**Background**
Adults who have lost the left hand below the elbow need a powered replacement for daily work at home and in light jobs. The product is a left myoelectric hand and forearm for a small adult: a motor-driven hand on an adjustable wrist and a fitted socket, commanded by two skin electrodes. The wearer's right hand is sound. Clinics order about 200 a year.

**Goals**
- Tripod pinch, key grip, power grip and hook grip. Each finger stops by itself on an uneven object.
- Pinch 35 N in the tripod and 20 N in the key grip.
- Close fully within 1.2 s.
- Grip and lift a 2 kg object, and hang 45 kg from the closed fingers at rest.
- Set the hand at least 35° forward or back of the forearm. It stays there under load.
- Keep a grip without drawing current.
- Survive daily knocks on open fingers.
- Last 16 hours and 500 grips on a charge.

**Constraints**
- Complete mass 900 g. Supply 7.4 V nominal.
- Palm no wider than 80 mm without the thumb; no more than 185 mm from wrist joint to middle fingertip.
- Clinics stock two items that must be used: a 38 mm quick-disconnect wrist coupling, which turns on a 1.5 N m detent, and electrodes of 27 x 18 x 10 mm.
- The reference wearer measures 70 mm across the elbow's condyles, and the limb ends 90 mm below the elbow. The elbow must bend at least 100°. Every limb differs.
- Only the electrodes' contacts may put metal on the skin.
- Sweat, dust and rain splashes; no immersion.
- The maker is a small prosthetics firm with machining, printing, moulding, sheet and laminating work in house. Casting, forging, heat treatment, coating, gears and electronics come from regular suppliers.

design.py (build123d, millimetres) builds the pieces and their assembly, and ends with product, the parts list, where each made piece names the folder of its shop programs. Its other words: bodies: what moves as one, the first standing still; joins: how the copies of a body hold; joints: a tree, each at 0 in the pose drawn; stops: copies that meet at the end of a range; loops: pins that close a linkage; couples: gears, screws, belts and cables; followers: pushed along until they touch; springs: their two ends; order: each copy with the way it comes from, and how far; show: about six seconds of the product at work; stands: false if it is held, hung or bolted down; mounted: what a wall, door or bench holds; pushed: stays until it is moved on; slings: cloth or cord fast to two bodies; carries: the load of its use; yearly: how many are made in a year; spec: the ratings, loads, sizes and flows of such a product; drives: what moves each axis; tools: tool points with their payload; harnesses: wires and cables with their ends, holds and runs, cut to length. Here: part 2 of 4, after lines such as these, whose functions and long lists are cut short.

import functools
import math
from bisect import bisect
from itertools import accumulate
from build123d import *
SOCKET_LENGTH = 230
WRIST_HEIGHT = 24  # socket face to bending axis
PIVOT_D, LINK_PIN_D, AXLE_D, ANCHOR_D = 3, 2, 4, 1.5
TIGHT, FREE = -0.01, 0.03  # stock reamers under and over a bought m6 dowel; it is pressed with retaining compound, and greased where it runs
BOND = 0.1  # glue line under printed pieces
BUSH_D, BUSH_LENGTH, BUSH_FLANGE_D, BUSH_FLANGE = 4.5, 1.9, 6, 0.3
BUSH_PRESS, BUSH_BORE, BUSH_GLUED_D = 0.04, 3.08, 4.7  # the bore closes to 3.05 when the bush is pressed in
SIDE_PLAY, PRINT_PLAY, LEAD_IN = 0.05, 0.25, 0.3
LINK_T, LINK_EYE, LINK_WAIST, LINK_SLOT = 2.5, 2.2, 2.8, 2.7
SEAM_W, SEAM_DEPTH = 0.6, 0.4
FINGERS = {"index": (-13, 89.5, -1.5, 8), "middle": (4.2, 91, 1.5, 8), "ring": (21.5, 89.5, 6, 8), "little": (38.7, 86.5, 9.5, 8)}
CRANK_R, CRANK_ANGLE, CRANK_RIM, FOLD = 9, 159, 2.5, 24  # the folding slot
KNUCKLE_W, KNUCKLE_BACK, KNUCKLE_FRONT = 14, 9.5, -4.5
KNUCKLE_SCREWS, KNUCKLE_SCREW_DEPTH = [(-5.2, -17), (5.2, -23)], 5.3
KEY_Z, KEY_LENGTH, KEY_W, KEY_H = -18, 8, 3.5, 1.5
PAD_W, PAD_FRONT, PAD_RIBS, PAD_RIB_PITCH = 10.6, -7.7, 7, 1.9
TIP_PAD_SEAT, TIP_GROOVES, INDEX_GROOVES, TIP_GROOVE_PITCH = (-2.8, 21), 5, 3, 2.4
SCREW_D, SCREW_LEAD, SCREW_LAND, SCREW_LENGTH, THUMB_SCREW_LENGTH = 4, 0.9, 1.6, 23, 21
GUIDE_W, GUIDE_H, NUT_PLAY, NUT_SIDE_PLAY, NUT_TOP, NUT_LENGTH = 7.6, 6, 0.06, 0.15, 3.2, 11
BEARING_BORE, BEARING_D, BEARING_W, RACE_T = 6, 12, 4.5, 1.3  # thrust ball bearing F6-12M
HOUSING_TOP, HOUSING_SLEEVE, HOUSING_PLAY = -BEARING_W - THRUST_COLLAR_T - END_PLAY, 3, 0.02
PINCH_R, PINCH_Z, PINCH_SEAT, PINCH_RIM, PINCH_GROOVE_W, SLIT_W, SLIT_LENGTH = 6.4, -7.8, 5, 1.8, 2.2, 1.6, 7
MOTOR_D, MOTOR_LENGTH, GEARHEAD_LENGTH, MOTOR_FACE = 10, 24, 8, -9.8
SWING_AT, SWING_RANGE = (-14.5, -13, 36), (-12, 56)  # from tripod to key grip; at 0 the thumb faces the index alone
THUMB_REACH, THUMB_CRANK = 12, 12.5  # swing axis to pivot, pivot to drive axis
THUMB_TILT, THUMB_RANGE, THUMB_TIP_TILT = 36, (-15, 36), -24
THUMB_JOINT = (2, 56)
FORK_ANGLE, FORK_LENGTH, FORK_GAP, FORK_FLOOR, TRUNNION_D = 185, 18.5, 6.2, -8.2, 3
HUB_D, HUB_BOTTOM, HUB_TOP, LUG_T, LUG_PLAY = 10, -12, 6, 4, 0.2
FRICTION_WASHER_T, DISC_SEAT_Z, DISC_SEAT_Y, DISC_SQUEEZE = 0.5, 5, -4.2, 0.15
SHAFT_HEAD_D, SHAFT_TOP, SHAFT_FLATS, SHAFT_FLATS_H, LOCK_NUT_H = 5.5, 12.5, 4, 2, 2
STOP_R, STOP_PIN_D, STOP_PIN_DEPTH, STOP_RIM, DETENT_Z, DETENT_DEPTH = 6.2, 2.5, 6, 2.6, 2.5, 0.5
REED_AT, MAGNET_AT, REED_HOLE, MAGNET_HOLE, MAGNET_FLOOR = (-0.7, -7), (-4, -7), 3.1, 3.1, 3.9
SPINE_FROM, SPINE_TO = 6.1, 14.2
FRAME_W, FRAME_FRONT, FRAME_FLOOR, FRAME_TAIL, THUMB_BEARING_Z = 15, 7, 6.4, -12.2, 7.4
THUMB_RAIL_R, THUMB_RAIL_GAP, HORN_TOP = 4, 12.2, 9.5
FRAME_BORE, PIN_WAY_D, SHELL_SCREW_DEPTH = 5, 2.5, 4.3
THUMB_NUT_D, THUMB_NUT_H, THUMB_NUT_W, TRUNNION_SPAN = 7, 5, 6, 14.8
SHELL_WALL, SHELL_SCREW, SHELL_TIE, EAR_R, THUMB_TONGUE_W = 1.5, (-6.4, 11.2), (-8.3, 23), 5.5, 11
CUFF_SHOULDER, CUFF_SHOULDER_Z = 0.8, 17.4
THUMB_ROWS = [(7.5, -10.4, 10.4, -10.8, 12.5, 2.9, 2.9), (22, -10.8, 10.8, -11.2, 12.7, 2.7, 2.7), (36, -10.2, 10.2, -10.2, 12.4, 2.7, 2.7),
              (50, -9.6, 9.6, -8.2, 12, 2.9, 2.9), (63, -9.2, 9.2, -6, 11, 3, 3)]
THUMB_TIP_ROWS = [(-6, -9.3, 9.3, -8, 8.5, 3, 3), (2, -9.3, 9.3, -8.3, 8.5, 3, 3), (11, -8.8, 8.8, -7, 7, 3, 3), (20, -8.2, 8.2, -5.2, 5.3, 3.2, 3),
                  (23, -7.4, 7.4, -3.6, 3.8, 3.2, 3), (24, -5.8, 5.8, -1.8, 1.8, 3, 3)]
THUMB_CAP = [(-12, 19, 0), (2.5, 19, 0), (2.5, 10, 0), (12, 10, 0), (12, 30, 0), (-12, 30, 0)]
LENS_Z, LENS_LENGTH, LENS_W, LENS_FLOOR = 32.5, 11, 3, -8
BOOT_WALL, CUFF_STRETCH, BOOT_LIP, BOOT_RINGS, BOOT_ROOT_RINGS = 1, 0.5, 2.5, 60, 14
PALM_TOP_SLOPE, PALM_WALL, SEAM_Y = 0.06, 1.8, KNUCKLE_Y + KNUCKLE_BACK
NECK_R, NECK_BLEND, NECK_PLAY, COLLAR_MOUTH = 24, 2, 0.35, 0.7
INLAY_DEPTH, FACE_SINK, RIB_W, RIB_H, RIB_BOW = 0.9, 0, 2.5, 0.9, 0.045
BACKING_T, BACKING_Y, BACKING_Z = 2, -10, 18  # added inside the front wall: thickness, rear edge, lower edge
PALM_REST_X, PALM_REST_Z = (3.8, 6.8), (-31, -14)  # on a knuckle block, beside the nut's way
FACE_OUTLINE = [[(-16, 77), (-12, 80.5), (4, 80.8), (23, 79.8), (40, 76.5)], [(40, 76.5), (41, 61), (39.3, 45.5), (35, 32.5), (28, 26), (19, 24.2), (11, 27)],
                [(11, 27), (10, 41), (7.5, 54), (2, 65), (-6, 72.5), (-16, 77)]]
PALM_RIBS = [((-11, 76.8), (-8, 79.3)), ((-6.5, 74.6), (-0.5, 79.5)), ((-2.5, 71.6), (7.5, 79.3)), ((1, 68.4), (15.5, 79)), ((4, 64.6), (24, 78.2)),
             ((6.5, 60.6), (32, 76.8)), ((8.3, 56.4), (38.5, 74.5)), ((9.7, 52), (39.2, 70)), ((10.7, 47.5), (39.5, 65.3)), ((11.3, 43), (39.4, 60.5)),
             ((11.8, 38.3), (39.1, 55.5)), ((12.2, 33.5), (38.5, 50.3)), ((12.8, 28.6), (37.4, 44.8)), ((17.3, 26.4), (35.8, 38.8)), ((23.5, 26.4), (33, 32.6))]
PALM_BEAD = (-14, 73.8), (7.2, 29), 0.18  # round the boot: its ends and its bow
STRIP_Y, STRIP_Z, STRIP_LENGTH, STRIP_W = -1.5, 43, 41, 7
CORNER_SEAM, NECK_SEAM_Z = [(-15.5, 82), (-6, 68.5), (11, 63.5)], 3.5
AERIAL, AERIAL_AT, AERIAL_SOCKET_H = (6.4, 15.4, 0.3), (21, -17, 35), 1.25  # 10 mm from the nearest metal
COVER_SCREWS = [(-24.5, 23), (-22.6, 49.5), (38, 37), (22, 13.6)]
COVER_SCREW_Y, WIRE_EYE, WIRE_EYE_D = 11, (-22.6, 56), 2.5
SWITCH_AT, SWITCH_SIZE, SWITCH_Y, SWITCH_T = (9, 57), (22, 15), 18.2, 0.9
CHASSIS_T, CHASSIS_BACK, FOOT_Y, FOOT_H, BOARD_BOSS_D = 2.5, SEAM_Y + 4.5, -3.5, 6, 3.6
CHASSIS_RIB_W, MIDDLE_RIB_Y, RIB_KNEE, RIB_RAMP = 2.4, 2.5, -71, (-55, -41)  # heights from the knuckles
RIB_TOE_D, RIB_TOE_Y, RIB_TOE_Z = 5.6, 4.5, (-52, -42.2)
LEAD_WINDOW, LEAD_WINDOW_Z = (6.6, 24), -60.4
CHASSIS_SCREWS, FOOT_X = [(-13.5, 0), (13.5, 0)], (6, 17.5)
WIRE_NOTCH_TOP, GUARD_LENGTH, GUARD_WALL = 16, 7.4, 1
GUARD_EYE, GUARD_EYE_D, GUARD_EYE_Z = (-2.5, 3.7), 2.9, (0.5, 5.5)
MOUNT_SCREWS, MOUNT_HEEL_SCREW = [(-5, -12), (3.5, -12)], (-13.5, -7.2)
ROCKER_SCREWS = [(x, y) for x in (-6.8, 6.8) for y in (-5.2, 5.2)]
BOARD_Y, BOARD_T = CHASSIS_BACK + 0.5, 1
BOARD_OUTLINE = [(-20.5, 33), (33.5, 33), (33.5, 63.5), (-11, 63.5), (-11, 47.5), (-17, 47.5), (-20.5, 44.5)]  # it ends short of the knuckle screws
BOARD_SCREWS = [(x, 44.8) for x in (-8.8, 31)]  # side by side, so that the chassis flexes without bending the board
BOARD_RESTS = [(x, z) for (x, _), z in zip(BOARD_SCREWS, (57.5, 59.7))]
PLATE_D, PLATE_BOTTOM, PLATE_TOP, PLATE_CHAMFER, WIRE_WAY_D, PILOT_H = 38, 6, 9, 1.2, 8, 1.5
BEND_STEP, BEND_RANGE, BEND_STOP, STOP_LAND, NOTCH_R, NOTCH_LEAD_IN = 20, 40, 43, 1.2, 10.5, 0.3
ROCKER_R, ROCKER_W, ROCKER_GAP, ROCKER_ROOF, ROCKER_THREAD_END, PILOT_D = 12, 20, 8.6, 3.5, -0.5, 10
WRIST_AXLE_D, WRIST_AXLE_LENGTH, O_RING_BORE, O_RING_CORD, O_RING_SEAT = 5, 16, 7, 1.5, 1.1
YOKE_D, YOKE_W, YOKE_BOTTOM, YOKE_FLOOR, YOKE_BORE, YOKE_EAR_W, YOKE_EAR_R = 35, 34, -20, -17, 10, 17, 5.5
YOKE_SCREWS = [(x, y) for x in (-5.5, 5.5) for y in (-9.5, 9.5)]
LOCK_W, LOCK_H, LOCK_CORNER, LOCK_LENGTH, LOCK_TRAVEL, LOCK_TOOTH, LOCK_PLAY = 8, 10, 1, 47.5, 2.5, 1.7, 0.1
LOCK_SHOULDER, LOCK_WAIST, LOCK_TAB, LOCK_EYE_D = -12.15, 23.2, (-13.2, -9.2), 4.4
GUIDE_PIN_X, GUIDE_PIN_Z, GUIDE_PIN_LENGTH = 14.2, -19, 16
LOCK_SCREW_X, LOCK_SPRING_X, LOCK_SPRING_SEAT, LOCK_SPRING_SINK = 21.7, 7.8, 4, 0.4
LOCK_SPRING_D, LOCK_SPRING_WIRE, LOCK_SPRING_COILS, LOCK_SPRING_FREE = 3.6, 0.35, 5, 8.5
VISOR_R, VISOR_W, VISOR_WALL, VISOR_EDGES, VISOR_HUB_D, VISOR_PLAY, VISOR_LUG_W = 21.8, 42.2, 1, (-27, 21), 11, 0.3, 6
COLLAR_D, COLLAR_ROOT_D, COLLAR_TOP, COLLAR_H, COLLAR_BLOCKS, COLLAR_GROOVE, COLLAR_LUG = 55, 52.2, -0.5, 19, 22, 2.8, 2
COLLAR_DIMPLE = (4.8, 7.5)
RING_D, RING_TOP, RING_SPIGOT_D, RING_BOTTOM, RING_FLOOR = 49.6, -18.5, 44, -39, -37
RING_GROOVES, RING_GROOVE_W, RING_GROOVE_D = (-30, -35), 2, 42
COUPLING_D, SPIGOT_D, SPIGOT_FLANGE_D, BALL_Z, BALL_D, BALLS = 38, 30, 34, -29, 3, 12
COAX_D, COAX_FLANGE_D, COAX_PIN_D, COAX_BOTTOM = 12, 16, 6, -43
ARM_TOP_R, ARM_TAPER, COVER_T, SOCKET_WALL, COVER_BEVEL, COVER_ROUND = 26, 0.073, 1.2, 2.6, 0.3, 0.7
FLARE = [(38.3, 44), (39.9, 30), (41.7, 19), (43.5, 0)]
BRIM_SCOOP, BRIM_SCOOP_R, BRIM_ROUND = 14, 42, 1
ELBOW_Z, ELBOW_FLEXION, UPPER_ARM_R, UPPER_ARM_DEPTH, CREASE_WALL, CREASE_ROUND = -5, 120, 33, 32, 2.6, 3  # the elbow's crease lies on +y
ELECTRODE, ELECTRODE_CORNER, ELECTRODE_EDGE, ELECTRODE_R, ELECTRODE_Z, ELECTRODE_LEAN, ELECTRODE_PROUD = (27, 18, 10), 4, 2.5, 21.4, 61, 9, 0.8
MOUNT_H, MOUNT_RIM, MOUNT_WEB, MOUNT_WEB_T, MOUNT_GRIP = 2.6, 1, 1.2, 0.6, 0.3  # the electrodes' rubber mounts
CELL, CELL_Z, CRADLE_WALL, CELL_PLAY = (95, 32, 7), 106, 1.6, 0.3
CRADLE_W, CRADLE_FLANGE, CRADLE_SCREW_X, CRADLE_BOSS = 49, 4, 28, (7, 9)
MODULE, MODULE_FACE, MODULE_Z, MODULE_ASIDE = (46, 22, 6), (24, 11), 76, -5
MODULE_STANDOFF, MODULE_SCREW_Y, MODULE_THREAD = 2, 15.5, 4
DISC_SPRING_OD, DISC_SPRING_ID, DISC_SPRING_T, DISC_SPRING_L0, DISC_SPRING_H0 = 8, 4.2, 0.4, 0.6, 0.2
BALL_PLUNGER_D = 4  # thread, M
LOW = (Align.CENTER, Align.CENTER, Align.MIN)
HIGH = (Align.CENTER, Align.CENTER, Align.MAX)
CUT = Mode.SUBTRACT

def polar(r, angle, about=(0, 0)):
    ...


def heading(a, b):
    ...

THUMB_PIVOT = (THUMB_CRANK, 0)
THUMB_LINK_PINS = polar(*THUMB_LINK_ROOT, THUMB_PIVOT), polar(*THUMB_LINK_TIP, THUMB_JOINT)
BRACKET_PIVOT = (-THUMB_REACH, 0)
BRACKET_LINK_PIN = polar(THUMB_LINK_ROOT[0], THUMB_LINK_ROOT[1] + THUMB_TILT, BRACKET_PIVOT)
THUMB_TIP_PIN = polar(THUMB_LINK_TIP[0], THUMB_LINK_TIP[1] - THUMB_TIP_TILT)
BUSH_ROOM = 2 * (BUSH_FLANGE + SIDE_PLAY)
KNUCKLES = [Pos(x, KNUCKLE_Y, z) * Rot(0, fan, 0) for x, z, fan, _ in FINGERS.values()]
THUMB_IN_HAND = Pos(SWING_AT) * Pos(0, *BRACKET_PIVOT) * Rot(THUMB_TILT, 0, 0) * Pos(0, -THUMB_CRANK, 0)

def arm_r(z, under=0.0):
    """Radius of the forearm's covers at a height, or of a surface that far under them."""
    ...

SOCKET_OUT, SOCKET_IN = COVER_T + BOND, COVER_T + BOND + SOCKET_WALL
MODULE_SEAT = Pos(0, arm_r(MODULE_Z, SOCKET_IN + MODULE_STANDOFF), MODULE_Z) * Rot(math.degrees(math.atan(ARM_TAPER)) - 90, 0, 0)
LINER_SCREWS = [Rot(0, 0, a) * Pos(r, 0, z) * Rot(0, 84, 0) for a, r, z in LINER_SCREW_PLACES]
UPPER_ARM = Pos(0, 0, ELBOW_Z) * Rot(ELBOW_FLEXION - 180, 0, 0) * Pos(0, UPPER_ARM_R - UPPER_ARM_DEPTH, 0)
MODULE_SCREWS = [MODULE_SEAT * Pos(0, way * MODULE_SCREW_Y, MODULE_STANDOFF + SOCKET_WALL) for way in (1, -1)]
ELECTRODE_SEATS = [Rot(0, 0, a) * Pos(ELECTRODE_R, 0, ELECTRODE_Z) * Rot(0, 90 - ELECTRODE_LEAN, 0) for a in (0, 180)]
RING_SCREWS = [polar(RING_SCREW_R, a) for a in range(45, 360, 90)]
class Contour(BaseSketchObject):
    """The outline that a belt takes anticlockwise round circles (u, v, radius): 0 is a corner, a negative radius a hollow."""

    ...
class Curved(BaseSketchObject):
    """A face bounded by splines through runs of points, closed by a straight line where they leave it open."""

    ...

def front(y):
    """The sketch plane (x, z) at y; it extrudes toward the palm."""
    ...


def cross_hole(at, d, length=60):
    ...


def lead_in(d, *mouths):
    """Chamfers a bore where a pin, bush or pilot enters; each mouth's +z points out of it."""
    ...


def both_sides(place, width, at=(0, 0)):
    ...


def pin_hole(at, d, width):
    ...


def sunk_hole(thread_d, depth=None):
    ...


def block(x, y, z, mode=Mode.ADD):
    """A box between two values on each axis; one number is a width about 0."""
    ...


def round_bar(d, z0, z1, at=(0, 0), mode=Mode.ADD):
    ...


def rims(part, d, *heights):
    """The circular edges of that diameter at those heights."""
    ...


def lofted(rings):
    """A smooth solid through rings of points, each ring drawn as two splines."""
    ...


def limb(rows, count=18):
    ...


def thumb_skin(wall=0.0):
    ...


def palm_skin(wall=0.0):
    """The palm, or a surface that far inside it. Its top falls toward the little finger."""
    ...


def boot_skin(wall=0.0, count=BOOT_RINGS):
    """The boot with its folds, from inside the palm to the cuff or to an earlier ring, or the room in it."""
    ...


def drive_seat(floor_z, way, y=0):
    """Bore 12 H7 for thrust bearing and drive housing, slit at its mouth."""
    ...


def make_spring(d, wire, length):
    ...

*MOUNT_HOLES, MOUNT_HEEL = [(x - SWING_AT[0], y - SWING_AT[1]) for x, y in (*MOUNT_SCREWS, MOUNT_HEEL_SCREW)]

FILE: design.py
LOWER_LUG, UPPER_LUG = HUB_BOTTOM - FRICTION_WASHER_T, HUB_TOP + LUG_PLAY
SHAFT_SHOULDER, SHAFT_END = DISC_SEAT_Z + DISC_SPRING_T + DISC_SPRING_L0 - DISC_SQUEEZE, LOWER_LUG - LUG_T - LOCK_NUT_H - 1


def make_thumb_mount():
    foot, toe, (opposed, side) = PLATE_TOP - SWING_AT[2], MOUNT_HOLES[1][0] + 3, (270 - angle for angle in SWING_RANGE)
    with BuildPart() as mount:
        with BuildSketch(Plane.XY.offset(foot)):
            Contour((0, 0, HUB_D / 2), (*polar(STOP_R, side), STOP_RIM), (0, 0, STOP_R + STOP_RIM), (*polar(STOP_R, opposed), STOP_RIM), (SPINE_FROM + 1.1, -6.4, -3.2),
                    (toe - 2, -1.2, 2), (toe - 2, 3, 2))
        extrude(amount=UPPER_LUG + LUG_T - foot)
        block((-20, SPINE_FROM), 30, (LOWER_LUG, UPPER_LUG), CUT)
        block((-20, SPINE_FROM), 30, (foot, LOWER_LUG - LUG_T), CUT)
        block((SPINE_TO, 30), 30, (foot + FOOT_H, 20), CUT)
        block(60, (-10, -1.1), (foot, foot + FOOT_H + 2), CUT)
        with BuildSketch(Plane.XY.offset(foot)):  # the heel's screw takes the grip's tipping moment
            Contour((*MOUNT_HEEL, 3.2), (SPINE_FROM, -1.1, 0), (toe - 2, 3, 2))
        extrude(amount=FOOT_H)
        round_bar(AXLE_D, LOWER_LUG - LUG_T, LOWER_LUG, mode=CUT)
        round_bar(SHAFT_HEAD_D + FREE, UPPER_LUG, 20, mode=CUT)
        lead_in(SHAFT_HEAD_D, (0, 0, UPPER_LUG + LUG_T))
        with BuildSketch(Plane.XY.offset(UPPER_LUG)):  # the ends of this slot stop the swing
            SlotArc(Edge.make_circle(STOP_R, start_angle=side, end_angle=opposed), STOP_PIN_D + 0.1)
        extrude(amount=LUG_T, mode=CUT)
        with BuildSketch(Plane.XY.offset(LOWER_LUG)):  # the lower lug is cut back for the thumb's tail
            Contour((-20, -20, 0), (SPINE_FROM, -20, 0), (SPINE_FROM, -3.2, 0), (0, -3.2, 0), (0, 10, 0), (-20, 10, 0))
            Contour((0, 0, HUB_D / 2), (SPINE_FROM + 1, -3.2, 0), (SPINE_FROM + 1, HUB_D / 2, 0), mode=CUT)
        extrude(amount=-LUG_T, mode=CUT)
        cross_hole((0, DETENT_Z), BALL_PLUNGER_D)
        cross_hole(REED_AT, REED_HOLE)
        for at in MOUNT_HOLES:
            round_bar(2.5, foot, foot + FOOT_H + 0.5, at, CUT)
        round_bar(3, foot, foot + FOOT_H, MOUNT_HEEL, CUT)
    return mount.part


def make_swing_shaft():
    """Screwed down on two nested disc springs and locked by a nut, it presses the hub on its friction washer with 420 N: 0.6 N m hold the thumb where it is put."""
    with BuildPart() as shaft:
        round_bar(AXLE_D, SHAFT_END, SHAFT_SHOULDER)
        chamfer(shaft.edges().sort_by(Axis.Z)[0], 0.6)
        round_bar(SHAFT_HEAD_D, SHAFT_SHOULDER, SHAFT_TOP)
        for way in (1, -1):
            block(10, (way * SHAFT_FLATS / 2, way * 5), (SHAFT_TOP - SHAFT_FLATS_H, SHAFT_TOP), CUT)
    return shaft.part


def make_thumb_bracket():
    """Its horns stop the frame when the thumb has closed to upright, with the nut still whole on its screw"""
    way, stop = FORK_ANGLE + THUMB_TILT, FRAME_FRONT - THUMB_CRANK - THUMB_REACH
    prong = lambda along, aside, r: (*polar(aside, way + 90, polar(along, way, BRACKET_PIVOT)), r)
    with BuildPart() as bracket:
        with BuildSketch(Plane.YZ):
            Contour((0, HUB_BOTTOM, 0), (0, HUB_TOP, 0), (FORK_FLOOR - 1.6, HUB_TOP + 3.2, -3.2), (stop + 2.4, HORN_TOP - 1, 1), (stop, HORN_TOP, 0), (stop, FRAME_FLOOR, 0),
                    (stop - 1.9, 2.8, -3.2), prong(9.5, -2.4, 2), prong(FORK_LENGTH - 0.6, -2.4, 0.6), prong(FORK_LENGTH - 1, 2.8, 1), (-12, -11.5, -3.2), (-6, HUB_BOTTOM + 2, 2))
            with Locations(prong(THUMB_CRANK + 4.7, 0, 0)[:2]):
                SlotCenterToCenter(10, TRUNNION_D, rotation=way, mode=CUT)
        extrude(amount=HUB_D / 2, both=True)
        round_bar(HUB_D, HUB_BOTTOM, HUB_TOP)
        block(FORK_GAP, (-40, FORK_FLOOR), 60, CUT)
        round_bar(AXLE_D + FREE, HUB_BOTTOM, HUB_TOP, mode=CUT)
        block(20, (DISC_SEAT_Y, 10), (DISC_SEAT_Z, HUB_TOP), CUT)
        lead_in(AXLE_D, (0, 0, DISC_SEAT_Z))
        round_bar(STOP_PIN_D + TIGHT, HUB_TOP - STOP_PIN_DEPTH - 1, HUB_TOP, (0, -STOP_R), CUT)
        with BuildSketch():  # a detent groove at each stop; the wider one clears the plunger's body
            opposed, side = (polar(HUB_D / 2 - DETENT_DEPTH + 1.5, angle) for angle in SWING_RANGE)
            Contour((*opposed, 1.5), (opposed[0], opposed[1] - 1.2, 1.5))
            with Locations(side):
                Circle(1.5)
        extrude(amount=HUB_TOP, mode=CUT)
        with Locations((MAGNET_FLOOR, *MAGNET_AT)):  # magnet seat
            Cylinder(MAGNET_HOLE / 2, 3, rotation=(0, 90, 0), align=LOW, mode=CUT)
        pin_hole(BRACKET_PIVOT, BUSH_D, HUB_D)
        pin_hole(BRACKET_LINK_PIN, LINK_PIN_D + TIGHT, HUB_D)
    return bracket.part


FRAME_BACK, FRAME_TOP = -PINCH_R - PINCH_RIM, THUMB_BEARING_Z - MOTOR_FACE


def make_thumb_frame():
    """Two rails run up beside the motor and carry the tip's pin, so that the shells bear no grip"""
    back, palm = THUMB_JOINT[0] - THUMB_RAIL_R, THUMB_JOINT[0] + THUMB_RAIL_R
    with BuildPart() as frame:
        with BuildSketch(Plane.YZ):
            Contour((FRAME_BACK, FRAME_TOP, 0), (FRAME_BACK + 3, 7, 3), (-1.8, FRAME_TAIL + 1, 1), (2.2, FRAME_TAIL + 1.5, 1.5), (*THUMB_PIVOT, 3.6),
                    (FRAME_FRONT + 3.2, FRAME_FLOOR + 0.4, -3.2), (FRAME_FRONT, FRAME_TOP, 0), (palm + 3.2, FRAME_TOP + 4, -3.2), (*THUMB_JOINT, THUMB_RAIL_R),
                    (back - 3.2, FRAME_TOP + 3.2, -3.2))
            with Locations((0, -7.7)):  # guide for the nut's trunnions
                SlotCenterToCenter(20, TRUNNION_D, rotation=90, mode=CUT)
        extrude(amount=FRAME_W / 2, both=True)
        block(HUB_D + BUSH_ROOM, 60, (-20, FRAME_FLOOR), CUT)
        block(THUMB_RAIL_GAP, 60, (FRAME_TOP, 70), CUT)
        round_bar(FRAME_BORE, FRAME_FLOOR, FRAME_TOP, mode=CUT)
        drive_seat(THUMB_BEARING_Z, 1)
        for place in (THUMB_PIVOT, THUMB_JOINT):
            pin_hole(place, PIVOT_D + TIGHT, FRAME_W)
        cross_hole(THUMB_LINK_PINS[0], PIN_WAY_D)  # way in for the link's pin
        for way in (1, -1):
            with Locations((way * FRAME_W / 2, *SHELL_SCREW)):
                Cylinder(1, 2 * SHELL_SCREW_DEPTH, rotation=(0, 90, 0), mode=CUT)
    return frame.part


def make_thumb_nut():
    with BuildPart() as nut:
        Cylinder((TRUNNION_D - NUT_PLAY) / 2, TRUNNION_SPAN, rotation=(0, 90, 0))
        chamfer(nut.edges().filter_by(GeomType.CIRCLE), 0.3)
        Cylinder(THUMB_NUT_D / 2, THUMB_NUT_W, rotation=(0, 90, 0))
        block(20, 20, THUMB_NUT_H, Mode.INTERSECT)
        round_bar(SCREW_D, -5, 5, mode=CUT)
    return nut.part


def thumb_parting(gap):
    """Side profile of what belongs to the first thumb segment, or of all that it sweeps round the tip joint."""
    back, palm = (175, -48) if not gap else (162, -18)
    with BuildSketch(Plane.YZ) as parting:
        Polygon(THUMB_JOINT, polar(20, back, THUMB_JOINT), (-20, 0), (20, 0), polar(20, palm, THUMB_JOINT), align=None)
        with Locations(THUMB_JOINT):
            Circle(EAR_R + gap)
    return parting.sketch


def lens_outline(play):
    with BuildSketch(front(LENS_FLOOR)) as outline:
        with Locations((0, LENS_Z)):
            SlotOverall(LENS_LENGTH + play, LENS_W + play, rotation=90)
    return outline.sketch


@functools.cache
def thumb_casing():
    """Both thumb shells before they are parted: the skin with the frame's seat, a motor cradle, the ears and a shoulder for the boot's cuff."""
    with BuildPart() as room:
        add(thumb_skin(SHELL_WALL))
        block(30, (-15, -3), (0, FRAME_TOP + 1.5), CUT)
        block(30, (-15, -2.5), (41, 43.5), CUT)
        cross_hole(SHELL_TIE, 4.2)
        for way in (1, -1):
            block((way * (FRAME_W / 2 + BOND), way * 15), 40, (THUMB_JOINT[1] - 4.5, 70), CUT)
    with BuildPart() as root:
        add(thumb_skin(-CUFF_SHOULDER))
        block(40, 40, (THUMB_ROWS[0][0], CUFF_SHOULDER_Z), Mode.INTERSECT)
    with BuildPart() as casing:
        add([thumb_skin(), root.part])
        extrude(thumb_parting(0), 15, both=True, mode=Mode.INTERSECT)
        add(room.part, mode=CUT)
        block(FRAME_W, (FRAME_BACK - BOND, FRAME_FRONT + BOND), (0, FRAME_TOP + BOND), CUT)
        block(FRAME_W, (-5.5, FRAME_FRONT), (0, FRAME_TOP + 3), CUT)
        block(HUB_D + 1, (0, 15), (0, HORN_TOP + 1.5), CUT)  # room for the bracket's horns
        round_bar(BEARING_D + 0.4, 10, FRAME_TOP + HOUSING_SLEEVE, mode=CUT)
        round_bar(MOTOR_D + 0.2, 20, 45, mode=CUT)
        extrude(lens_outline(2 * BOND), 6, mode=CUT)
        cross_hole(THUMB_JOINT, PIVOT_D + FREE)
        cross_hole(SHELL_SCREW, 2.3)
        for way in (1, -1):
            with Locations((way * (FRAME_W / 2 + 1), *SHELL_SCREW)):
                Cylinder(2.2, 5, rotation=(0, way * 90, 0), align=LOW, mode=CUT)
    return casing.part


def make_inner_thumb_shell():
    with BuildPart() as shell:
        add(thumb_casing())
        split(bisect_by=Plane.YZ, keep=Keep.TOP)
        cross_hole(SHELL_TIE, 1.7, 11)
    return shell.part


def make_outer_thumb_shell():
    with BuildPart() as shell:
        add(thumb_casing())
        split(bisect_by=Plane.YZ, keep=Keep.BOTTOM)
        cross_hole(SHELL_TIE, 2.4)
        block((-7.5, 0), (7, 15), (0, 17), CUT)  # way for the wires, under the boot
        with Locations((-1.6, *SHELL_TIE)):
            Cylinder(2.2, 12, rotation=(0, -90, 0), align=LOW, mode=CUT)
    return shell.part


def make_thumb_lens():
    with BuildPart() as lens:
        extrude(lens_outline(0), 6)
        add(thumb_skin(-0.2), mode=Mode.INTERSECT)
    return lens.part


THUMB_TIP_SEAT = Pos(0, *THUMB_JOINT) * Rot(THUMB_TIP_TILT, 0, 0)


def make_thumb_tip():
    with BuildPart() as tip:
        add(limb(THUMB_TIP_ROWS, 14))
        extrude(thumb_parting(0.4).moved(THUMB_TIP_SEAT.inverse()), 15, both=True, mode=CUT)
        with BuildSketch(Plane.YZ):
            Contour(*THUMB_CAP)
        extrude(amount=15, both=True, mode=CUT)
        with BuildSketch(Plane.YZ):
            Contour((0, 0, 5), (*THUMB_TIP_PIN, 2.4), (0, 5.5, 5))
        extrude(amount=THUMB_TONGUE_W / 2, both=True)
        block(LINK_SLOT + 0.3, (2.4, 12), (-8, THUMB_TIP_PIN[1] + 2.7), CUT)
        with Locations([Pos(way * THUMB_TONGUE_W / 2, 0, 0) * Rot(0, way * 90, 0) for way in (1, -1)]):
            CounterBoreHole(PIVOT_D / 2 + 0.15, BUSH_GLUED_D / 2, BUSH_LENGTH + 2 * BOND, THUMB_TONGUE_W / 2)
        cross_hole(THUMB_TIP_PIN, LINK_PIN_D + BOND)
    return tip.part


def make_thumb_pad():
    with BuildPart() as pad:
        add(limb(THUMB_TIP_ROWS, 14))
        with BuildSketch(Plane.YZ):
            Contour(*THUMB_CAP)
        extrude(amount=15, both=True, mode=Mode.INTERSECT)
        for k in range(4):
            cross_hole((6.9 - 0.42 * k, 12 + k * TIP_GROOVE_PITCH), 1.1)
    return pad.part


@functools.cache
def palm_room():
    with BuildPart() as room:
        add(palm_skin(PALM_WALL))
        Sphere(NECK_R - PALM_WALL, rotation=(0, 0, 90))
    return room.part


def boot_lip():
    with BuildPart() as lip:
        add(boot_skin(-BOOT_LIP, BOOT_ROOT_RINGS - 2))
        add(palm_skin(PALM_WALL + BOND), mode=Mode.INTERSECT)
        block(100, (-40, -1.2), (17.4, 90), Mode.INTERSECT)  # clear of the cover's bosses and of its neck
    return lip.part


def behind_boot():
    """The room in the palm behind the boot's lip, without that of its pleat."""
    with BuildPart() as behind:
        add(palm_skin(PALM_WALL + BOND + BOOT_WALL))
        add(boot_skin(BOOT_WALL + 0.5, BOOT_ROOT_RINGS), mode=CUT)
        Sphere(NECK_R - PALM_WALL, rotation=(0, 0, 90))
    return behind.part


def make_thumb_boot():
    """Soft rubber, 35 Shore A. Its lip is bonded under the palm cover, and its cuff is stretched on behind the shells' shoulder.
    With its pleat the wall on the palm's side is 48 long, and the key grip needs 47."""
    with BuildPart() as boot:
        add(boot_skin())
        add(boot_lip())
        for room in (boot_skin(BOOT_WALL), thumb_skin(CUFF_STRETCH).moved(THUMB_IN_HAND), behind_boot()):
            add(room, mode=CUT)
    return boot.solids().sort_by(SortBy.VOLUME)[-1]


# ---------------------------------------------------------------- palm
def face_prism():
    with BuildPart() as prism:
        with BuildSketch(front(-6)):
            Curved(*FACE_OUTLINE)
        extrude(amount=25, dir=(0, -1, 0))
    return prism.part


def strip_prism(play):
    with BuildPart() as prism:
        with BuildSketch(Plane.YZ.offset(30)):
            with Locations((STRIP_Y, STRIP_Z)):
                SlotOverall(STRIP_LENGTH + play, STRIP_W + play, rotation=90)
        extrude(amount=20)
    return prism.part


def palm_backing():
    """The fingers press the work on the palm. A thicker wall behind the face, and three rests that land on the knuckle blocks, lead that into the metal"""
    with BuildPart() as backing:
        block(100, (-40, BACKING_Y), (BACKING_Z, 90))
        add(palm_skin(PALM_WALL).moved(Pos(0, BACKING_T, 0)), mode=CUT)
        with Locations(KNUCKLES[:3]):
            block(PALM_REST_X, (-25, KNUCKLE_FRONT - PRINT_PLAY), PALM_REST_Z)
        add(palm_skin(PALM_WALL - SEAM_DEPTH), mode=Mode.INTERSECT)
        add(boot_skin(-BOOT_LIP - PRINT_PLAY, BOOT_ROOT_RINGS), mode=CUT)  # seat of the boot's lip
    return backing.part


@functools.cache
def hand_casing():
    """Palm and back cover before they are parted. The neck is part of a ball, which dips into the collar as the wrist bends"""
    with BuildPart() as room:
        add(palm_room())
        with BuildSketch(front(-0.8)):
            with Locations(COVER_SCREWS):
                Circle(2.5)
        extrude(amount=-0.8 - SEAM_Y, mode=CUT)
        with BuildSketch(front(-0.8)):  # this eye grips the thumb's wires
            Contour((*WIRE_EYE, 2.3), (WIRE_EYE[0] - 5, WIRE_EYE[1], 2.3))
        extrude(amount=-4, mode=CUT)
        with BuildSketch(front(SEAM_Y + CHASSIS_T)):
            with Locations(COVER_SCREWS):
                Circle(3.3)
        extrude(amount=-15, mode=CUT)
        with BuildSketch(front(0.8)):  # webs tie the bosses to the wall
            for x, z in COVER_SCREWS:
                with Locations((x + math.copysign(5, x), z)):
                    Rectangle(10, 4)
        extrude(amount=1.3 - SEAM_Y, mode=CUT)
        y, z = polar(VISOR_R, VISOR_EDGES[1] + BEND_RANGE / 2)
        for way in (1, -1):  # lugs that take the visor along
            block(VISOR_LUG_W, (way * (y - 1.2), way * (y + 1)), (z, z + 1.6), CUT)
    with BuildPart() as finger_way:
        block(KNUCKLE_W + 0.6, (KNUCKLE_FRONT - 1.5, KNUCKLE_BACK + 0.3), (-12, 5))
        with BuildSketch(Plane.YZ):
            Circle(CRANK_R + CRANK_RIM + 1.5)
            Polygon((0, 0), (-25, 0), (-25, -6.3), (0, -8.1), align=None)
        extrude(amount=PAD_W / 2 + 0.5, both=True)
    with BuildPart() as seam:  # round the corner under the little finger
        with BuildSketch(Plane.YZ.offset(40)):
            SlotArc(Edge.make_three_point_arc(*CORNER_SEAM), SEAM_W)
        extrude(amount=10)
        add(palm_skin(SEAM_DEPTH), mode=CUT)
    with BuildPart() as casing:
        add(palm_skin())
        Sphere(NECK_R, rotation=(0, 0, 90))
        fillet(casing.faces().filter_by(GeomType.SPHERE).edges().filter_by(GeomType.BSPLINE), NECK_BLEND)
        add(seam.part, mode=CUT)
        with Locations((0, 0, NECK_SEAM_Z)):
            Torus(math.sqrt(NECK_R**2 - NECK_SEAM_Z**2), SEAM_DEPTH, rotation=(0, 0, 90), mode=CUT)
        add(room.part, mode=CUT)
        add(palm_backing())
        split(bisect_by=Plane.XY.offset(COLLAR_TOP))
        with Locations(KNUCKLES):
            add(finger_way.part, mode=CUT)
    return casing.part


def make_palm_cover():
    with BuildPart() as recesses:
        add([face_prism(), strip_prism(2 * BOND)])
        add(palm_skin(INLAY_DEPTH), mode=CUT)
    with BuildPart() as cover:
        add(hand_casing())
        split(bisect_by=front(SEAM_Y), keep=Keep.TOP)
        add(palm_rib(*PALM_BEAD))
        with BuildSketch(front(AERIAL_AT[1])):  # flat seat for the aerial
            with Locations(AERIAL_AT[::2]):
                RectangleRounded(AERIAL[0] + 1, AERIAL[1] + 1, 1)
        extrude(amount=3)
        add(boot_skin(-BOND / 2, BOOT_ROOT_RINGS), mode=CUT)
        add(recesses.part, mode=CUT)
        with BuildSketch(front(SEAM_Y)):
            with Locations(COVER_SCREWS):
                Circle(0.85)
        extrude(amount=6.3, mode=CUT)
        with BuildSketch(front(SEAM_Y)):
            with Locations(WIRE_EYE):
                Circle(WIRE_EYE_D / 2)
                Rectangle(3, WIRE_EYE_D / 2, align=(Align.MIN, Align.CENTER))  # the wires slip out here when the cover is taken off
        extrude(amount=8, mode=CUT)
    return cover.part


def make_back_cover():
    with BuildPart() as cover:
        add(hand_casing())
        split(bisect_by=front(SEAM_Y), keep=Keep.BOTTOM)
        with BuildSketch(front(SWITCH_Y - 0.1)):
            with Locations(SWITCH_AT):
                SlotOverall(SWITCH_SIZE[0] + 3, SWITCH_SIZE[1] + 3, rotation=90)
        extrude(amount=1.2)
        with BuildSketch(front(SWITCH_Y)):
            with Locations(SWITCH_AT):
                SlotOverall(SWITCH_SIZE[0] + 0.4, SWITCH_SIZE[1] + 0.4, rotation=90)
        extrude(amount=-5, mode=CUT)
        with BuildSketch(front(SWITCH_Y)):  # way for the switch's tail
            with Locations(SWITCH_AT):
                RectangleRounded(6, 6, 1)
        extrude(amount=3, mode=CUT)
        with BuildSketch(front(SEAM_Y)):  # room for the chassis's outer eye
            with Locations(COVER_SCREWS[2]):
                Circle(2.3)
        extrude(amount=-CHASSIS_T, mode=CUT)
        with Locations([Pos(x, COVER_SCREW_Y + 10, z) * Rot(-90, 0, 0) for x, z in COVER_SCREWS]):
            CounterBoreHole(1.25, 2.3, 10, 13)
    return cover.part


def palm_rib(start, end, bow=RIB_BOW):
    """One rounded rib, laid on the palm along a bow; it runs out at both ends."""
    floor, length, way = palm_skin(FACE_SINK), math.dist(start, end), heading(start, end)
    middle = max(2, round(length / 2.5))
    stations = [(-0.8, 0.3), (-0.3, 0.75), *((0.6 + (length - 1.2) * k / middle, 1) for k in range(middle + 1)), (length + 0.3, 0.75), (length + 0.8, 0.3)]
    wires = []
    for s, size in stations:
        x, z = polar(4 * bow * s * (1 - s / length), way + 90, polar(s, way, start))
        point, normal = min(floor.find_intersection_points(Axis((x, 0, z), (0, -1, 0))), key=lambda hit: hit[0].Y)
        run = polar(1, way + math.degrees(4 * bow * (1 - 2 * s / length)))
        across = normal.cross(Vector(run[0], 0, run[1])).normalized()
        wires.append([point + across * (size * RIB_W / 2 * v) - normal * (size * RIB_H * u) for u, v in (polar(1, 45 * k) for k in range(8))])
    return lofted(wires)


@functools.cache
def palm_face_plug():
    """The ribbed face with all that lies behind it."""
    with BuildPart() as plug:
        add(face_prism())
        add(palm_skin(FACE_SINK), mode=Mode.INTERSECT)
        add([palm_rib(*ends) for ends in PALM_RIBS])
    return plug.part


def make_palm_face():
    with BuildPart() as face:
        add(palm_face_plug())
        add(palm_skin(INLAY_DEPTH), mode=CUT)
    return face.part


def make_side_strip():
    with BuildPart() as strip:
        add(strip_prism(0))
        add(palm_skin(-0.3), mode=Mode.INTERSECT)
        add(palm_skin(INLAY_DEPTH - BOND), mode=CUT)
    return strip.part


def in_hand(knuckle, x, z):
    spot = (knuckle * Pos(x, 0, z)).position
    return spot.X, spot.Z


CHASSIS_KNUCKLE_SCREWS = [in_hand(k, *at) for k in KNUCKLES for at in KNUCKLE_SCREWS]


def between(a, b, z):
    return tuple((u + v) / 2 for u, v in zip(in_hand(a, 0, z), in_hand(b, 0, z)))

RIB_LANES = [lambda z: in_hand(KNUCKLES[0], -6.8, z), *(functools.partial(between, a, b) for a, b in zip(KNUCKLES, KNUCKLES[1:]))]
RIB_RAMPS = [[lane(z) for z in RIB_RAMP] for lane in RIB_LANES]


def make_chassis():
    """With the wrist in its last notch the hook load makes 32 N m at the feet, which deep ribs between the motors carry, and 20 N m behind the knuckle blocks, where the back is 4.5 thick:
    290 MPa at most, against a yield of 435."""
    index, middle, _, little = KNUCKLES
    thumb_low, thumb_high, far_high, far_low = COVER_SCREWS
    (instep, heel), foot_top, r = FOOT_X, PLATE_TOP + FOOT_H, CHASSIS_RIB_W / 2
    roots = [(r - heel, foot_top - 2, r), (-instep - 2, foot_top - 2, 2), (*RIB_LANES[2](RIB_KNEE - 6), r), (heel - 2 * r, foot_top - 2.6, 2 * r)]
    runs = [[root, *((*lane(z), r) for z in (RIB_KNEE, RIB_RAMP[1]))] for root, lane in zip(roots, RIB_LANES)]
    ribs = {FOOT_Y: runs[:2] + runs[3:], MIDDLE_RIB_Y: [runs[2][::2]]}
    with BuildPart() as chassis:
        with BuildSketch(front(SEAM_Y)) as plate:
            Contour((-heel, PLATE_TOP, 0), (heel, PLATE_TOP, 0), (heel + 1.6, PLATE_TOP + 0.6, -1.6), (*far_low, 2.2), (*in_hand(little, 0, -61.3), -3.3), (*far_high, 2.1), (38.7, 43.5, -3.2),
                    (*CHASSIS_KNUCKLE_SCREWS[-1], 2.5), (*in_hand(little, 4.5, -15), 2), (*in_hand(middle, 0, -15), 4), (*in_hand(index, -5.6, -14.5), 2.2), (-23.2, 66, -3.2), (-23.2, 55.2, -3.2),
                    (*thumb_high, 2.3), (-23.6, 43.5, -3.2), (-23.2, 29.5, -3.2), (*thumb_low, 2.6), (-heel - 5.6, 15.5, -3.2), (-heel - 3.2, PLATE_TOP + 1, -3.2))
        extrude(amount=-CHASSIS_T)
        with BuildSketch(front(SEAM_Y)):  # the thick back, with a leg behind the outer rib
            Contour((-17.5, 41, 2), (16, 35.5, -3.2), (16, 14.5, 1.5), (18.5, 18.5, 2), (29.2, 37.5, -3.2), (*BOARD_SCREWS[-1], 2.2), (37.6, 57, 2), (40.6, 72, 0), (39, 82, 0), (-16, 82, 0), (-18.4, 72, 0))
            add(plate.sketch_local, mode=Mode.INTERSECT)
        extrude(amount=SEAM_Y - CHASSIS_BACK)
        with BuildSketch(front(SEAM_Y)):
            with Locations((0, PLATE_TOP)):  # way for the wrist's wires
                RectangleRounded(2 * instep, 2 * (WIRE_NOTCH_TOP - PLATE_TOP), 1.6)
            for knuckle, (_, _, fan, _) in zip(KNUCKLES, FINGERS.values()):
                with Locations(in_hand(knuckle, 0, KEY_Z)):
                    SlotOverall(KEY_LENGTH, KEY_W, rotation=90 - fan)
                if knuckle is not little:
                    with Locations(in_hand(knuckle, 0, LEAD_WINDOW_Z)):  # way for the motor's leads and their plug
                        RectangleRounded(*LEAD_WINDOW, 1.6, rotation=-fan)
        extrude(amount=SEAM_Y - CHASSIS_BACK, mode=CUT)
        for y, runs in ribs.items():
            with BuildSketch(front(SEAM_Y + CHASSIS_T)) as web:
                with Locations([(way * (instep + heel) / 2, PLATE_TOP + FOOT_H / 2) for way in (1, -1)]):
                    Rectangle(heel - instep, FOOT_H)
                for a, b in (pair for run in runs for pair in zip(run, run[1:])):
                    Contour(a, b)
                fillet([v for v in web.vertices() if abs(v.Y - foot_top) < 1e-4 and instep + 1.2 < abs(v.X) < heel - 0.5], 1.6)
            extrude(amount=SEAM_Y + CHASSIS_T - y)
        for a, b in RIB_RAMPS:  # the ribs run out in ramps
            with BuildSketch(Plane(Pos(a[0], 0, a[1]) * Rot(0, -heading(a, b), 0))):
                Polygon((0, FOOT_Y), (math.dist(a, b) + 2, FOOT_Y), (math.dist(a, b) + 2, RIB_TOE_Y), (math.dist(a, b), RIB_TOE_Y), align=None)
            extrude(amount=CHASSIS_RIB_W, both=True, mode=CUT)
        with BuildSketch(front(SEAM_Y)):  # toes spread the ribs' pull into the back
            Contour((*RIB_LANES[0](RIB_TOE_Z[0]), r - 0.2), (*in_hand(index, -5.9, RIB_TOE_Z[1] + 0.6), 2.2))
            for lane in RIB_LANES[1:]:
                Contour((*lane(RIB_TOE_Z[0]), r - 0.2), (*lane(RIB_TOE_Z[1]), RIB_TOE_D / 2))
        extrude(amount=SEAM_Y - RIB_TOE_Y)
        with BuildSketch(front(BOARD_Y)):
            with Locations(BOARD_SCREWS + BOARD_RESTS):
                Circle(BOARD_BOSS_D / 2)
        extrude(amount=BOARD_Y - CHASSIS_BACK)
        with BuildSketch(front(BOARD_Y)):
            with Locations(BOARD_SCREWS):
                Circle(0.8)
            with Locations(COVER_SCREWS):
                Circle(1.2)
        extrude(amount=BOARD_Y - SEAM_Y, mode=CUT)
        with Locations([Pos(x, SEAM_Y + CHASSIS_T, z) * Rot(-90, 0, 0) for x, z in CHASSIS_KNUCKLE_SCREWS]):
            sunk_hole(2, 3)
        for at in CHASSIS_SCREWS:
            round_bar(3, PLATE_TOP, PLATE_TOP + FOOT_H, at, CUT)
    return chassis.part


def make_edge_guard():
    """Keeps the wrist's wires off the chassis's edge, and its eye grips them"""
    with BuildPart() as guard:
        with BuildSketch(Plane.YZ):
            with Locations((0, 0.4)):
                RectangleRounded(CHASSIS_T + 2 * (BOND + GUARD_WALL), 3, 0.9)
        extrude(amount=GUARD_LENGTH / 2, both=True)
        round_bar(GUARD_EYE_D + 2 * (GUARD_WALL + BOND), *GUARD_EYE_Z, GUARD_EYE)
        round_bar(GUARD_EYE_D, -5, 10, GUARD_EYE, CUT)
        block(20, CHASSIS_T + 2 * BOND, (0, 10), CUT)
    return guard.part


def make_control_board():
    """The bare board. Its parts face the back of the hand, so its x is the hand's -x and its y the hand's z."""
    with BuildPart() as board:
        with BuildSketch() as outline:
            Polygon(*((-x, z) for x, z in BOARD_OUTLINE[::-1]), align=None)
            fillet(outline.vertices(), 1)
            with Locations([(-x, z) for x, z in BOARD_SCREWS]):
                Circle(0.9, mode=CUT)
        extrude(amount=BOARD_T)
    return board.part


# ---------------------------------------------------------------- wrist
def make_hand_plate():
    with BuildPart() as plate:
        round_bar(PLATE_D, PLATE_BOTTOM, PLATE_TOP)
        chamfer(plate.edges().sort_by(Axis.Z)[-1], PLATE_CHAMFER)  # clears the visor
        round_bar(PILOT_D, PLATE_BOTTOM, PLATE_TOP, mode=CUT)
        lead_in(PILOT_D, Pos(0, 0, PLATE_TOP), Pos(0, 0, PLATE_BOTTOM) * Rot(180, 0, 0))
        with Locations([(*at, PLATE_TOP) for at in ROCKER_SCREWS]):
            sunk_hole(2.5)
        with Locations([Pos(*at, PLATE_BOTTOM) * Rot(180, 0, 0) for at in MOUNT_SCREWS]):
            sunk_hole(2.5)
        with Locations([Pos(*at, PLATE_BOTTOM) * Rot(180, 0, 0) for at in (*CHASSIS_SCREWS, MOUNT_HEEL_SCREW)]):
            sunk_hole(3)
    return plate.part


def make_wrist_rocker():
    """The hook load makes 38 N m at full bend: 3.4 kN on one tooth of each cheek, and 400 MPa at its root."""
    with BuildPart() as rocker:
        with BuildSketch(Plane.YZ) as side:
            Contour((8, PLATE_BOTTOM, 0), (-8, PLATE_BOTTOM, 0), (*polar(ROCKER_R - 0.5, 222), 0.5), (0, 0, ROCKER_R), (*polar(ROCKER_R - 0.5, 318), 0.5))
            with PolarLocations(ROCKER_R, 2 * BEND_RANGE // BEND_STEP + 1, 270 - BEND_RANGE, 2 * BEND_RANGE, endpoint=True):
                SlotCenterToCenter(2 * (ROCKER_R - NOTCH_R), LOCK_TOOTH + LOCK_PLAY, mode=CUT)
            fillet([v for v in side.vertices() if math.hypot(v.X, v.Y) > ROCKER_R - 0.01 and abs(v.X) < -v.Y], NOTCH_LEAD_IN)
        extrude(amount=ROCKER_W / 2, both=True)
        block(ROCKER_GAP, 30, (-15, ROCKER_ROOF), CUT)
        round_bar(PILOT_D - SIDE_PLAY, PLATE_BOTTOM, PLATE_BOTTOM + PILOT_H)
        round_bar(WIRE_WAY_D, 0, PLATE_TOP, mode=CUT)
        with Locations(both_sides(Location(), ROCKER_W)):  # two O-rings, squeezed by a fifth, hold the released hand with 0.3 N m
            Cylinder(O_RING_BORE / 2 + O_RING_CORD, O_RING_SEAT, align=HIGH, mode=CUT)
        pin_hole((0, 0), WRIST_AXLE_D + FREE, ROCKER_W - 2 * O_RING_SEAT)
        for at in ROCKER_SCREWS:
            round_bar(2.5, ROCKER_THREAD_END, PLATE_BOTTOM, at, CUT)
    return rocker.part


def make_wrist_grommet():
    """Lines the rocker's wire way"""
    with BuildPart() as grommet:
        round_bar(WIRE_WAY_D - 2 * BOND, ROCKER_ROOF - 0.5, PLATE_BOTTOM + PILOT_H)
        round_bar(PILOT_D - 0.6, PLATE_BOTTOM + PILOT_H, PLATE_TOP + 0.5)
        round_bar(6, 0, 20, mode=CUT)
        fillet(rims(grommet, 6, ROCKER_ROOF - 0.5, PLATE_TOP + 0.5), 0.6)
    return grommet.part


YOKE_GAP, LOCK_Z = ROCKER_W + 4 * SIDE_PLAY, YOKE_FLOOR + LOCK_TRAVEL


def make_wrist_yoke():
    """The hand plate lands on the shoulders of its ears 3 degrees past the last notch, at which it is still 0.23 mm or more clear of them."""
    shoulder = [(y, (PLATE_BOTTOM - y * math.sin(math.radians(BEND_STOP))) / math.cos(math.radians(BEND_STOP)), 0) for y in (YOKE_EAR_W / 2, YOKE_EAR_W / 2 - STOP_LAND)]
    with BuildPart() as yoke:
        with BuildSketch(Plane.YZ):
            Contour((-YOKE_EAR_W / 2, YOKE_BOTTOM, 0), (YOKE_EAR_W / 2, YOKE_BOTTOM, 0), *shoulder, (0, 0, YOKE_EAR_R), *((-y, z, 0) for y, z, _ in shoulder[::-1]))
            with Locations((0, (YOKE_FLOOR + LOCK_Z + LOCK_H) / 2)):
                RectangleRounded(LOCK_W + LOCK_PLAY, LOCK_H + LOCK_TRAVEL, LOCK_CORNER + LOCK_PLAY / 2, mode=CUT)
        extrude(amount=YOKE_W / 2, both=True)
        block(YOKE_GAP, 20, 50, CUT)
        round_bar(YOKE_D, YOKE_BOTTOM, 10, mode=Mode.INTERSECT)
        round_bar(YOKE_D, YOKE_BOTTOM, YOKE_FLOOR)
        round_bar(YOKE_BORE, YOKE_BOTTOM, YOKE_FLOOR, mode=CUT)
        lead_in(YOKE_BORE, Pos(0, 0, YOKE_BOTTOM) * Rot(180, 0, 0))
        for way in (1, -1):
            round_bar(LOCK_SPRING_SEAT, YOKE_BOTTOM, YOKE_FLOOR, (way * LOCK_SPRING_X, 0), CUT)
            round_bar(PIVOT_D + TIGHT, YOKE_BOTTOM, 0, (way * GUIDE_PIN_X, 0), CUT)
            lead_in(PIVOT_D, Pos(way * GUIDE_PIN_X, 0, YOKE_BOTTOM) * Rot(180, 0, 0))
        pin_hole((0, 0), WRIST_AXLE_D + TIGHT, YOKE_W)
        with Locations([(*at, YOKE_FLOOR) for at in YOKE_SCREWS]):
            sunk_hole(3)
    return yoke.part


def make_lock_bar():
    """Its flat sides keep it from rolling, and its tall ends, greased on two pins, from cocking. The tooth is free after 1.5 of its 2.5 mm."""
    with BuildPart() as bar:
        with BuildSketch(Plane.YZ):
            with Locations((0, LOCK_Z + LOCK_H / 2)):
                RectangleRounded(LOCK_W, LOCK_H, LOCK_CORNER)
        extrude(amount=LOCK_LENGTH / 2, both=True)
        block(LOCK_WAIST, 10, (-NOTCH_R, 0), CUT)
        round_bar(LOCK_EYE_D, LOCK_Z, 0, mode=CUT)  # way for the wires
        block(ROCKER_GAP - 0.6, 10, (LOCK_SHOULDER, 0), CUT)
        lead_in(LOCK_EYE_D, Pos(0, 0, LOCK_SHOULDER), Pos(0, 0, LOCK_Z) * Rot(180, 0, 0))
        for way in (1, -1):
            block(LOCK_WAIST, (way * LOCK_TOOTH / 2, way * 5), (LOCK_SHOULDER, 0), CUT)  # these leave the tooth
            for beyond in ((LOCK_Z, LOCK_TAB[0]), (LOCK_TAB[1], 0)):
                block((way * YOKE_W / 2, way * LOCK_LENGTH), 10, beyond, CUT)
            round_bar(LOCK_SPRING_SEAT, LOCK_Z, LOCK_Z + LOCK_SPRING_SINK, (way * LOCK_SPRING_X, 0), CUT)
            round_bar(PIVOT_D + FREE, LOCK_Z, 0, (way * GUIDE_PIN_X, 0), CUT)
            round_bar(2, *LOCK_TAB, (way * LOCK_SCREW_X, 0), CUT)
    return bar.part


def make_wrist_visor():
    """A band of a ball inside the neck. A lug in each cover takes it along by half the bend, so that it shuts the gap over the collar"""
    with BuildPart() as visor:
        with BuildSketch(Plane.YZ):
            for way in (1, -1):
                Polygon((0, 0), *((way * y, z) for y, z in (polar(30, edge) for edge in VISOR_EDGES[::way])), align=None)
            Circle(VISOR_HUB_D / 2)
        extrude(amount=VISOR_R, both=True)
        Sphere(VISOR_R - VISOR_WALL, rotation=(0, 90, 0), mode=CUT)
        with Locations(both_sides(Location(), YOKE_W + 2 * VISOR_PLAY)):
            Cylinder(VISOR_HUB_D / 2, 4, align=LOW)
        Sphere(VISOR_R, rotation=(0, 90, 0), mode=Mode.INTERSECT)
        Cylinder(VISOR_W / 2, 50, rotation=(90, 0, 0), mode=Mode.INTERSECT)  # the palm cover slides on over this
        cross_hole((0, 0), WRIST_AXLE_D + PRINT_PLAY)
    return visor.part


LOCK_SPRING_FITTED = LOCK_Z + LOCK_SPRING_SINK - YOKE_BOTTOM


def make_lock_spring():
    return make_spring(LOCK_SPRING_D, LOCK_SPRING_WIRE, LOCK_SPRING_FITTED)


def make_collar():
    """Pulled toward the elbow, it draws the lock bar out of the rocker."""
    bottom, waist, lug_top, bore = COLLAR_TOP - COLLAR_H, COLLAR_TOP - COLLAR_H / 2, LOCK_TAB[0], NECK_R + NECK_PLAY
    with BuildPart() as collar:
        with BuildSketch(Plane.XZ):
            r = COLLAR_D / 2
            Contour((20, bottom, 0), (r - 1.2, bottom + 1.2, 1.2), (r, waist - 2.6, 0), (r + 1.9, waist, -3), (r, waist + 2.6, 0), (r - 1.2, COLLAR_TOP - 1.8, 1.2),
                    (NECK_R + 1.2, COLLAR_TOP, 0), (20, COLLAR_TOP, 0))
        revolve(axis=Axis.Z)
        with BuildSketch():
            with PolarLocations(COLLAR_ROOT_D / 2, COLLAR_BLOCKS):
                Contour((0.6, -COLLAR_GROOVE / 2 + 0.7, 0.6), (3, -COLLAR_GROOVE / 2 - 0.8, 0), (3, COLLAR_GROOVE / 2 + 0.8, 0), (0.6, COLLAR_GROOVE / 2 - 0.7, 0.6))
        extrude(amount=-25, mode=CUT)
        for place in PolarLocations(COLLAR_ROOT_D / 2 - 0.2, COLLAR_BLOCKS).locations:  # each groove widens at the waist
            with BuildSketch(Plane(place * Pos(0, 0, waist) * Rot(90, 90, 0))):
                Ellipse(*(size / 2 for size in COLLAR_DIMPLE))
            extrude(amount=3, mode=CUT)
        round_bar(2 * bore, bottom, 0, mode=CUT)
        with Locations((0, 0, COLLAR_TOP)):  # room for the neck's blend at full bend
            Cone(bore - COLLAR_MOUTH, bore + COLLAR_MOUTH, 2 * COLLAR_MOUTH, align=HIGH, mode=CUT)
        for way in (1, -1):
            block((way * (COUPLING_D / 2 + 0.2), way * (NECK_R + 1)), 8, (lug_top - COLLAR_LUG, lug_top))
            with Locations(Pos(way * LOCK_SCREW_X, 0, lug_top - COLLAR_LUG) * Rot(180, 0, 0)):
                sunk_hole(2, COLLAR_LUG)
        round_bar(RING_D + 0.5, bottom, lug_top - COLLAR_LUG, mode=CUT)
    return collar.part


def make_lamination_ring():
    with BuildPart() as wrist_ring:
        round_bar(RING_SPIGOT_D, RING_BOTTOM, -WRIST_HEIGHT)
        for z in RING_GROOVES:  # keys for the resin
            round_bar(RING_SPIGOT_D, z, z + RING_GROOVE_W, mode=CUT)
            round_bar(RING_GROOVE_D, z, z + RING_GROOVE_W)
        round_bar(RING_D, -WRIST_HEIGHT, RING_TOP)
        round_bar(COUPLING_D, RING_FLOOR, RING_TOP, mode=CUT)  # seat of the quick coupling's insert
        round_bar(COAX_D, RING_BOTTOM, RING_TOP, mode=CUT)
        chamfer(rims(wrist_ring, COUPLING_D, RING_TOP) + rims(wrist_ring, RING_D, RING_TOP) + rims(wrist_ring, RING_SPIGOT_D, RING_BOTTOM), 0.5)
        with Locations([Pos(*at, RING_BOTTOM) * Rot(180, 0, 0) for at in RING_SCREWS]):
            sunk_hole(2.5, 3)
    return wrist_ring.part


# ---------------------------------------------------------------- forearm
def socket_wall():
    seat, waist = SOCKET_LENGTH + WRIST_HEIGHT + RING_BOTTOM, FLARE[0][1]
    with BuildPart() as socket:
        with BuildSketch(Plane.XZ):
            with BuildLine():
                outside = Spline((arm_r(waist, SOCKET_OUT), waist), *FLARE[1:])
                inside = Spline((arm_r(waist, SOCKET_IN), waist), *((r - SOCKET_WALL, z) for r, z in FLARE[1:]))
                Line(outside @ 1, inside @ 1)
                Polyline(outside @ 0, (arm_r(SOCKET_LENGTH, SOCKET_OUT), SOCKET_LENGTH), (RING_SPIGOT_D / 2 + BOND, SOCKET_LENGTH), (RING_SPIGOT_D / 2 + BOND, seat),
                         (arm_r(seat - 2, SOCKET_IN), seat - 2), inside @ 0)
            make_face()
        revolve(axis=Axis.Z)
    return socket.part


def socket_room():
    """The room in the outer socket's brim, less a glue line."""
    waist = FLARE[0][1]
    with BuildPart() as room:
        with BuildSketch(Plane.XZ):
            with BuildLine():
                flare = Spline((arm_r(waist, SOCKET_IN + BOND), waist), *((r - SOCKET_WALL - BOND, z) for r, z in FLARE[1:]))
                Polyline(flare @ 0, (arm_r(CELL_Z, SOCKET_IN + BOND), CELL_Z), (0, CELL_Z), (0, 0), flare @ 1)
            make_face()
        revolve(axis=Axis.Z)
    return room.part


def upper_arm(margin=0.0, mode=Mode.ADD):
    """The wearer's upper arm, with the elbow fully bent."""
    with Locations(UPPER_ARM):
        Cylinder(UPPER_ARM_R + margin, 100, align=LOW, rotation=(0, 0, 90), mode=mode)


def make_outer_socket():
    boss_z = CELL_Z + CRADLE_FLANGE
    with BuildPart() as seats:
        for way in (1, -1):
            with Locations(MODULE_SEAT * Pos(way * (MODULE_FACE[1] / 2 + 2), MODULE_ASIDE, 0)):  # ribs under the power module
                Box(2.4, MODULE[0], 4, align=LOW)
            block((way * (CRADLE_W / 2 + PRINT_PLAY), way * 40), CRADLE_BOSS[0], (boss_z, boss_z + CRADLE_BOSS[1]))  # bosses that key and hold the cradle
        with Locations(MODULE_SCREWS):
            Cylinder(2.5, MODULE_STANDOFF + SOCKET_WALL, align=HIGH)
        Cone(arm_r(0, SOCKET_IN - 1), arm_r(SOCKET_LENGTH, SOCKET_IN - 1), SOCKET_LENGTH, align=LOW, rotation=(0, 0, 45), mode=Mode.INTERSECT)
    with BuildPart() as socket:
        add([socket_wall().rotate(Axis.Z, 45), seats.part])
        with BuildSketch(front(MODULE_SEAT.position.Y - 1.5)):
            with Locations((0, MODULE_Z + 0.2)):
                SlotOverall(MODULE_FACE[0] + 0.6, MODULE_FACE[1] + 0.4, rotation=90)
        extrude(amount=-10, mode=CUT)
        with Locations((0, 0, BRIM_SCOOP - BRIM_SCOOP_R)):
            Cylinder(BRIM_SCOOP_R, 120, rotation=(90, 0, 0), mode=CUT)
        upper_arm(mode=CUT)
        fillet(socket.edges(Select.NEW).sort_by(Axis.Z)[-1], BRIM_ROUND)
        with Locations(LINER_SCREWS):
            sunk_hole(3, 5)
        with Locations(MODULE_SCREWS):
            sunk_hole(2, 5)
        for way in (1, -1):
            round_bar(1.7, boss_z, boss_z + CRADLE_BOSS[1] - 2, (way * CRADLE_SCREW_X, 0), CUT)
    return socket.part


def electrode_outline(margin, mode=Mode.ADD):
    RectangleRounded(ELECTRODE[0] + 2 * margin, ELECTRODE[1] + 2 * margin, ELECTRODE_CORNER + margin, mode=mode)


MOUNT_MARGIN = 2 * MOUNT_RIM + MOUNT_WEB
MOUNT_SEATS = [seat * Pos(0, 0, ELECTRODE_PROUD) for seat in ELECTRODE_SEATS]
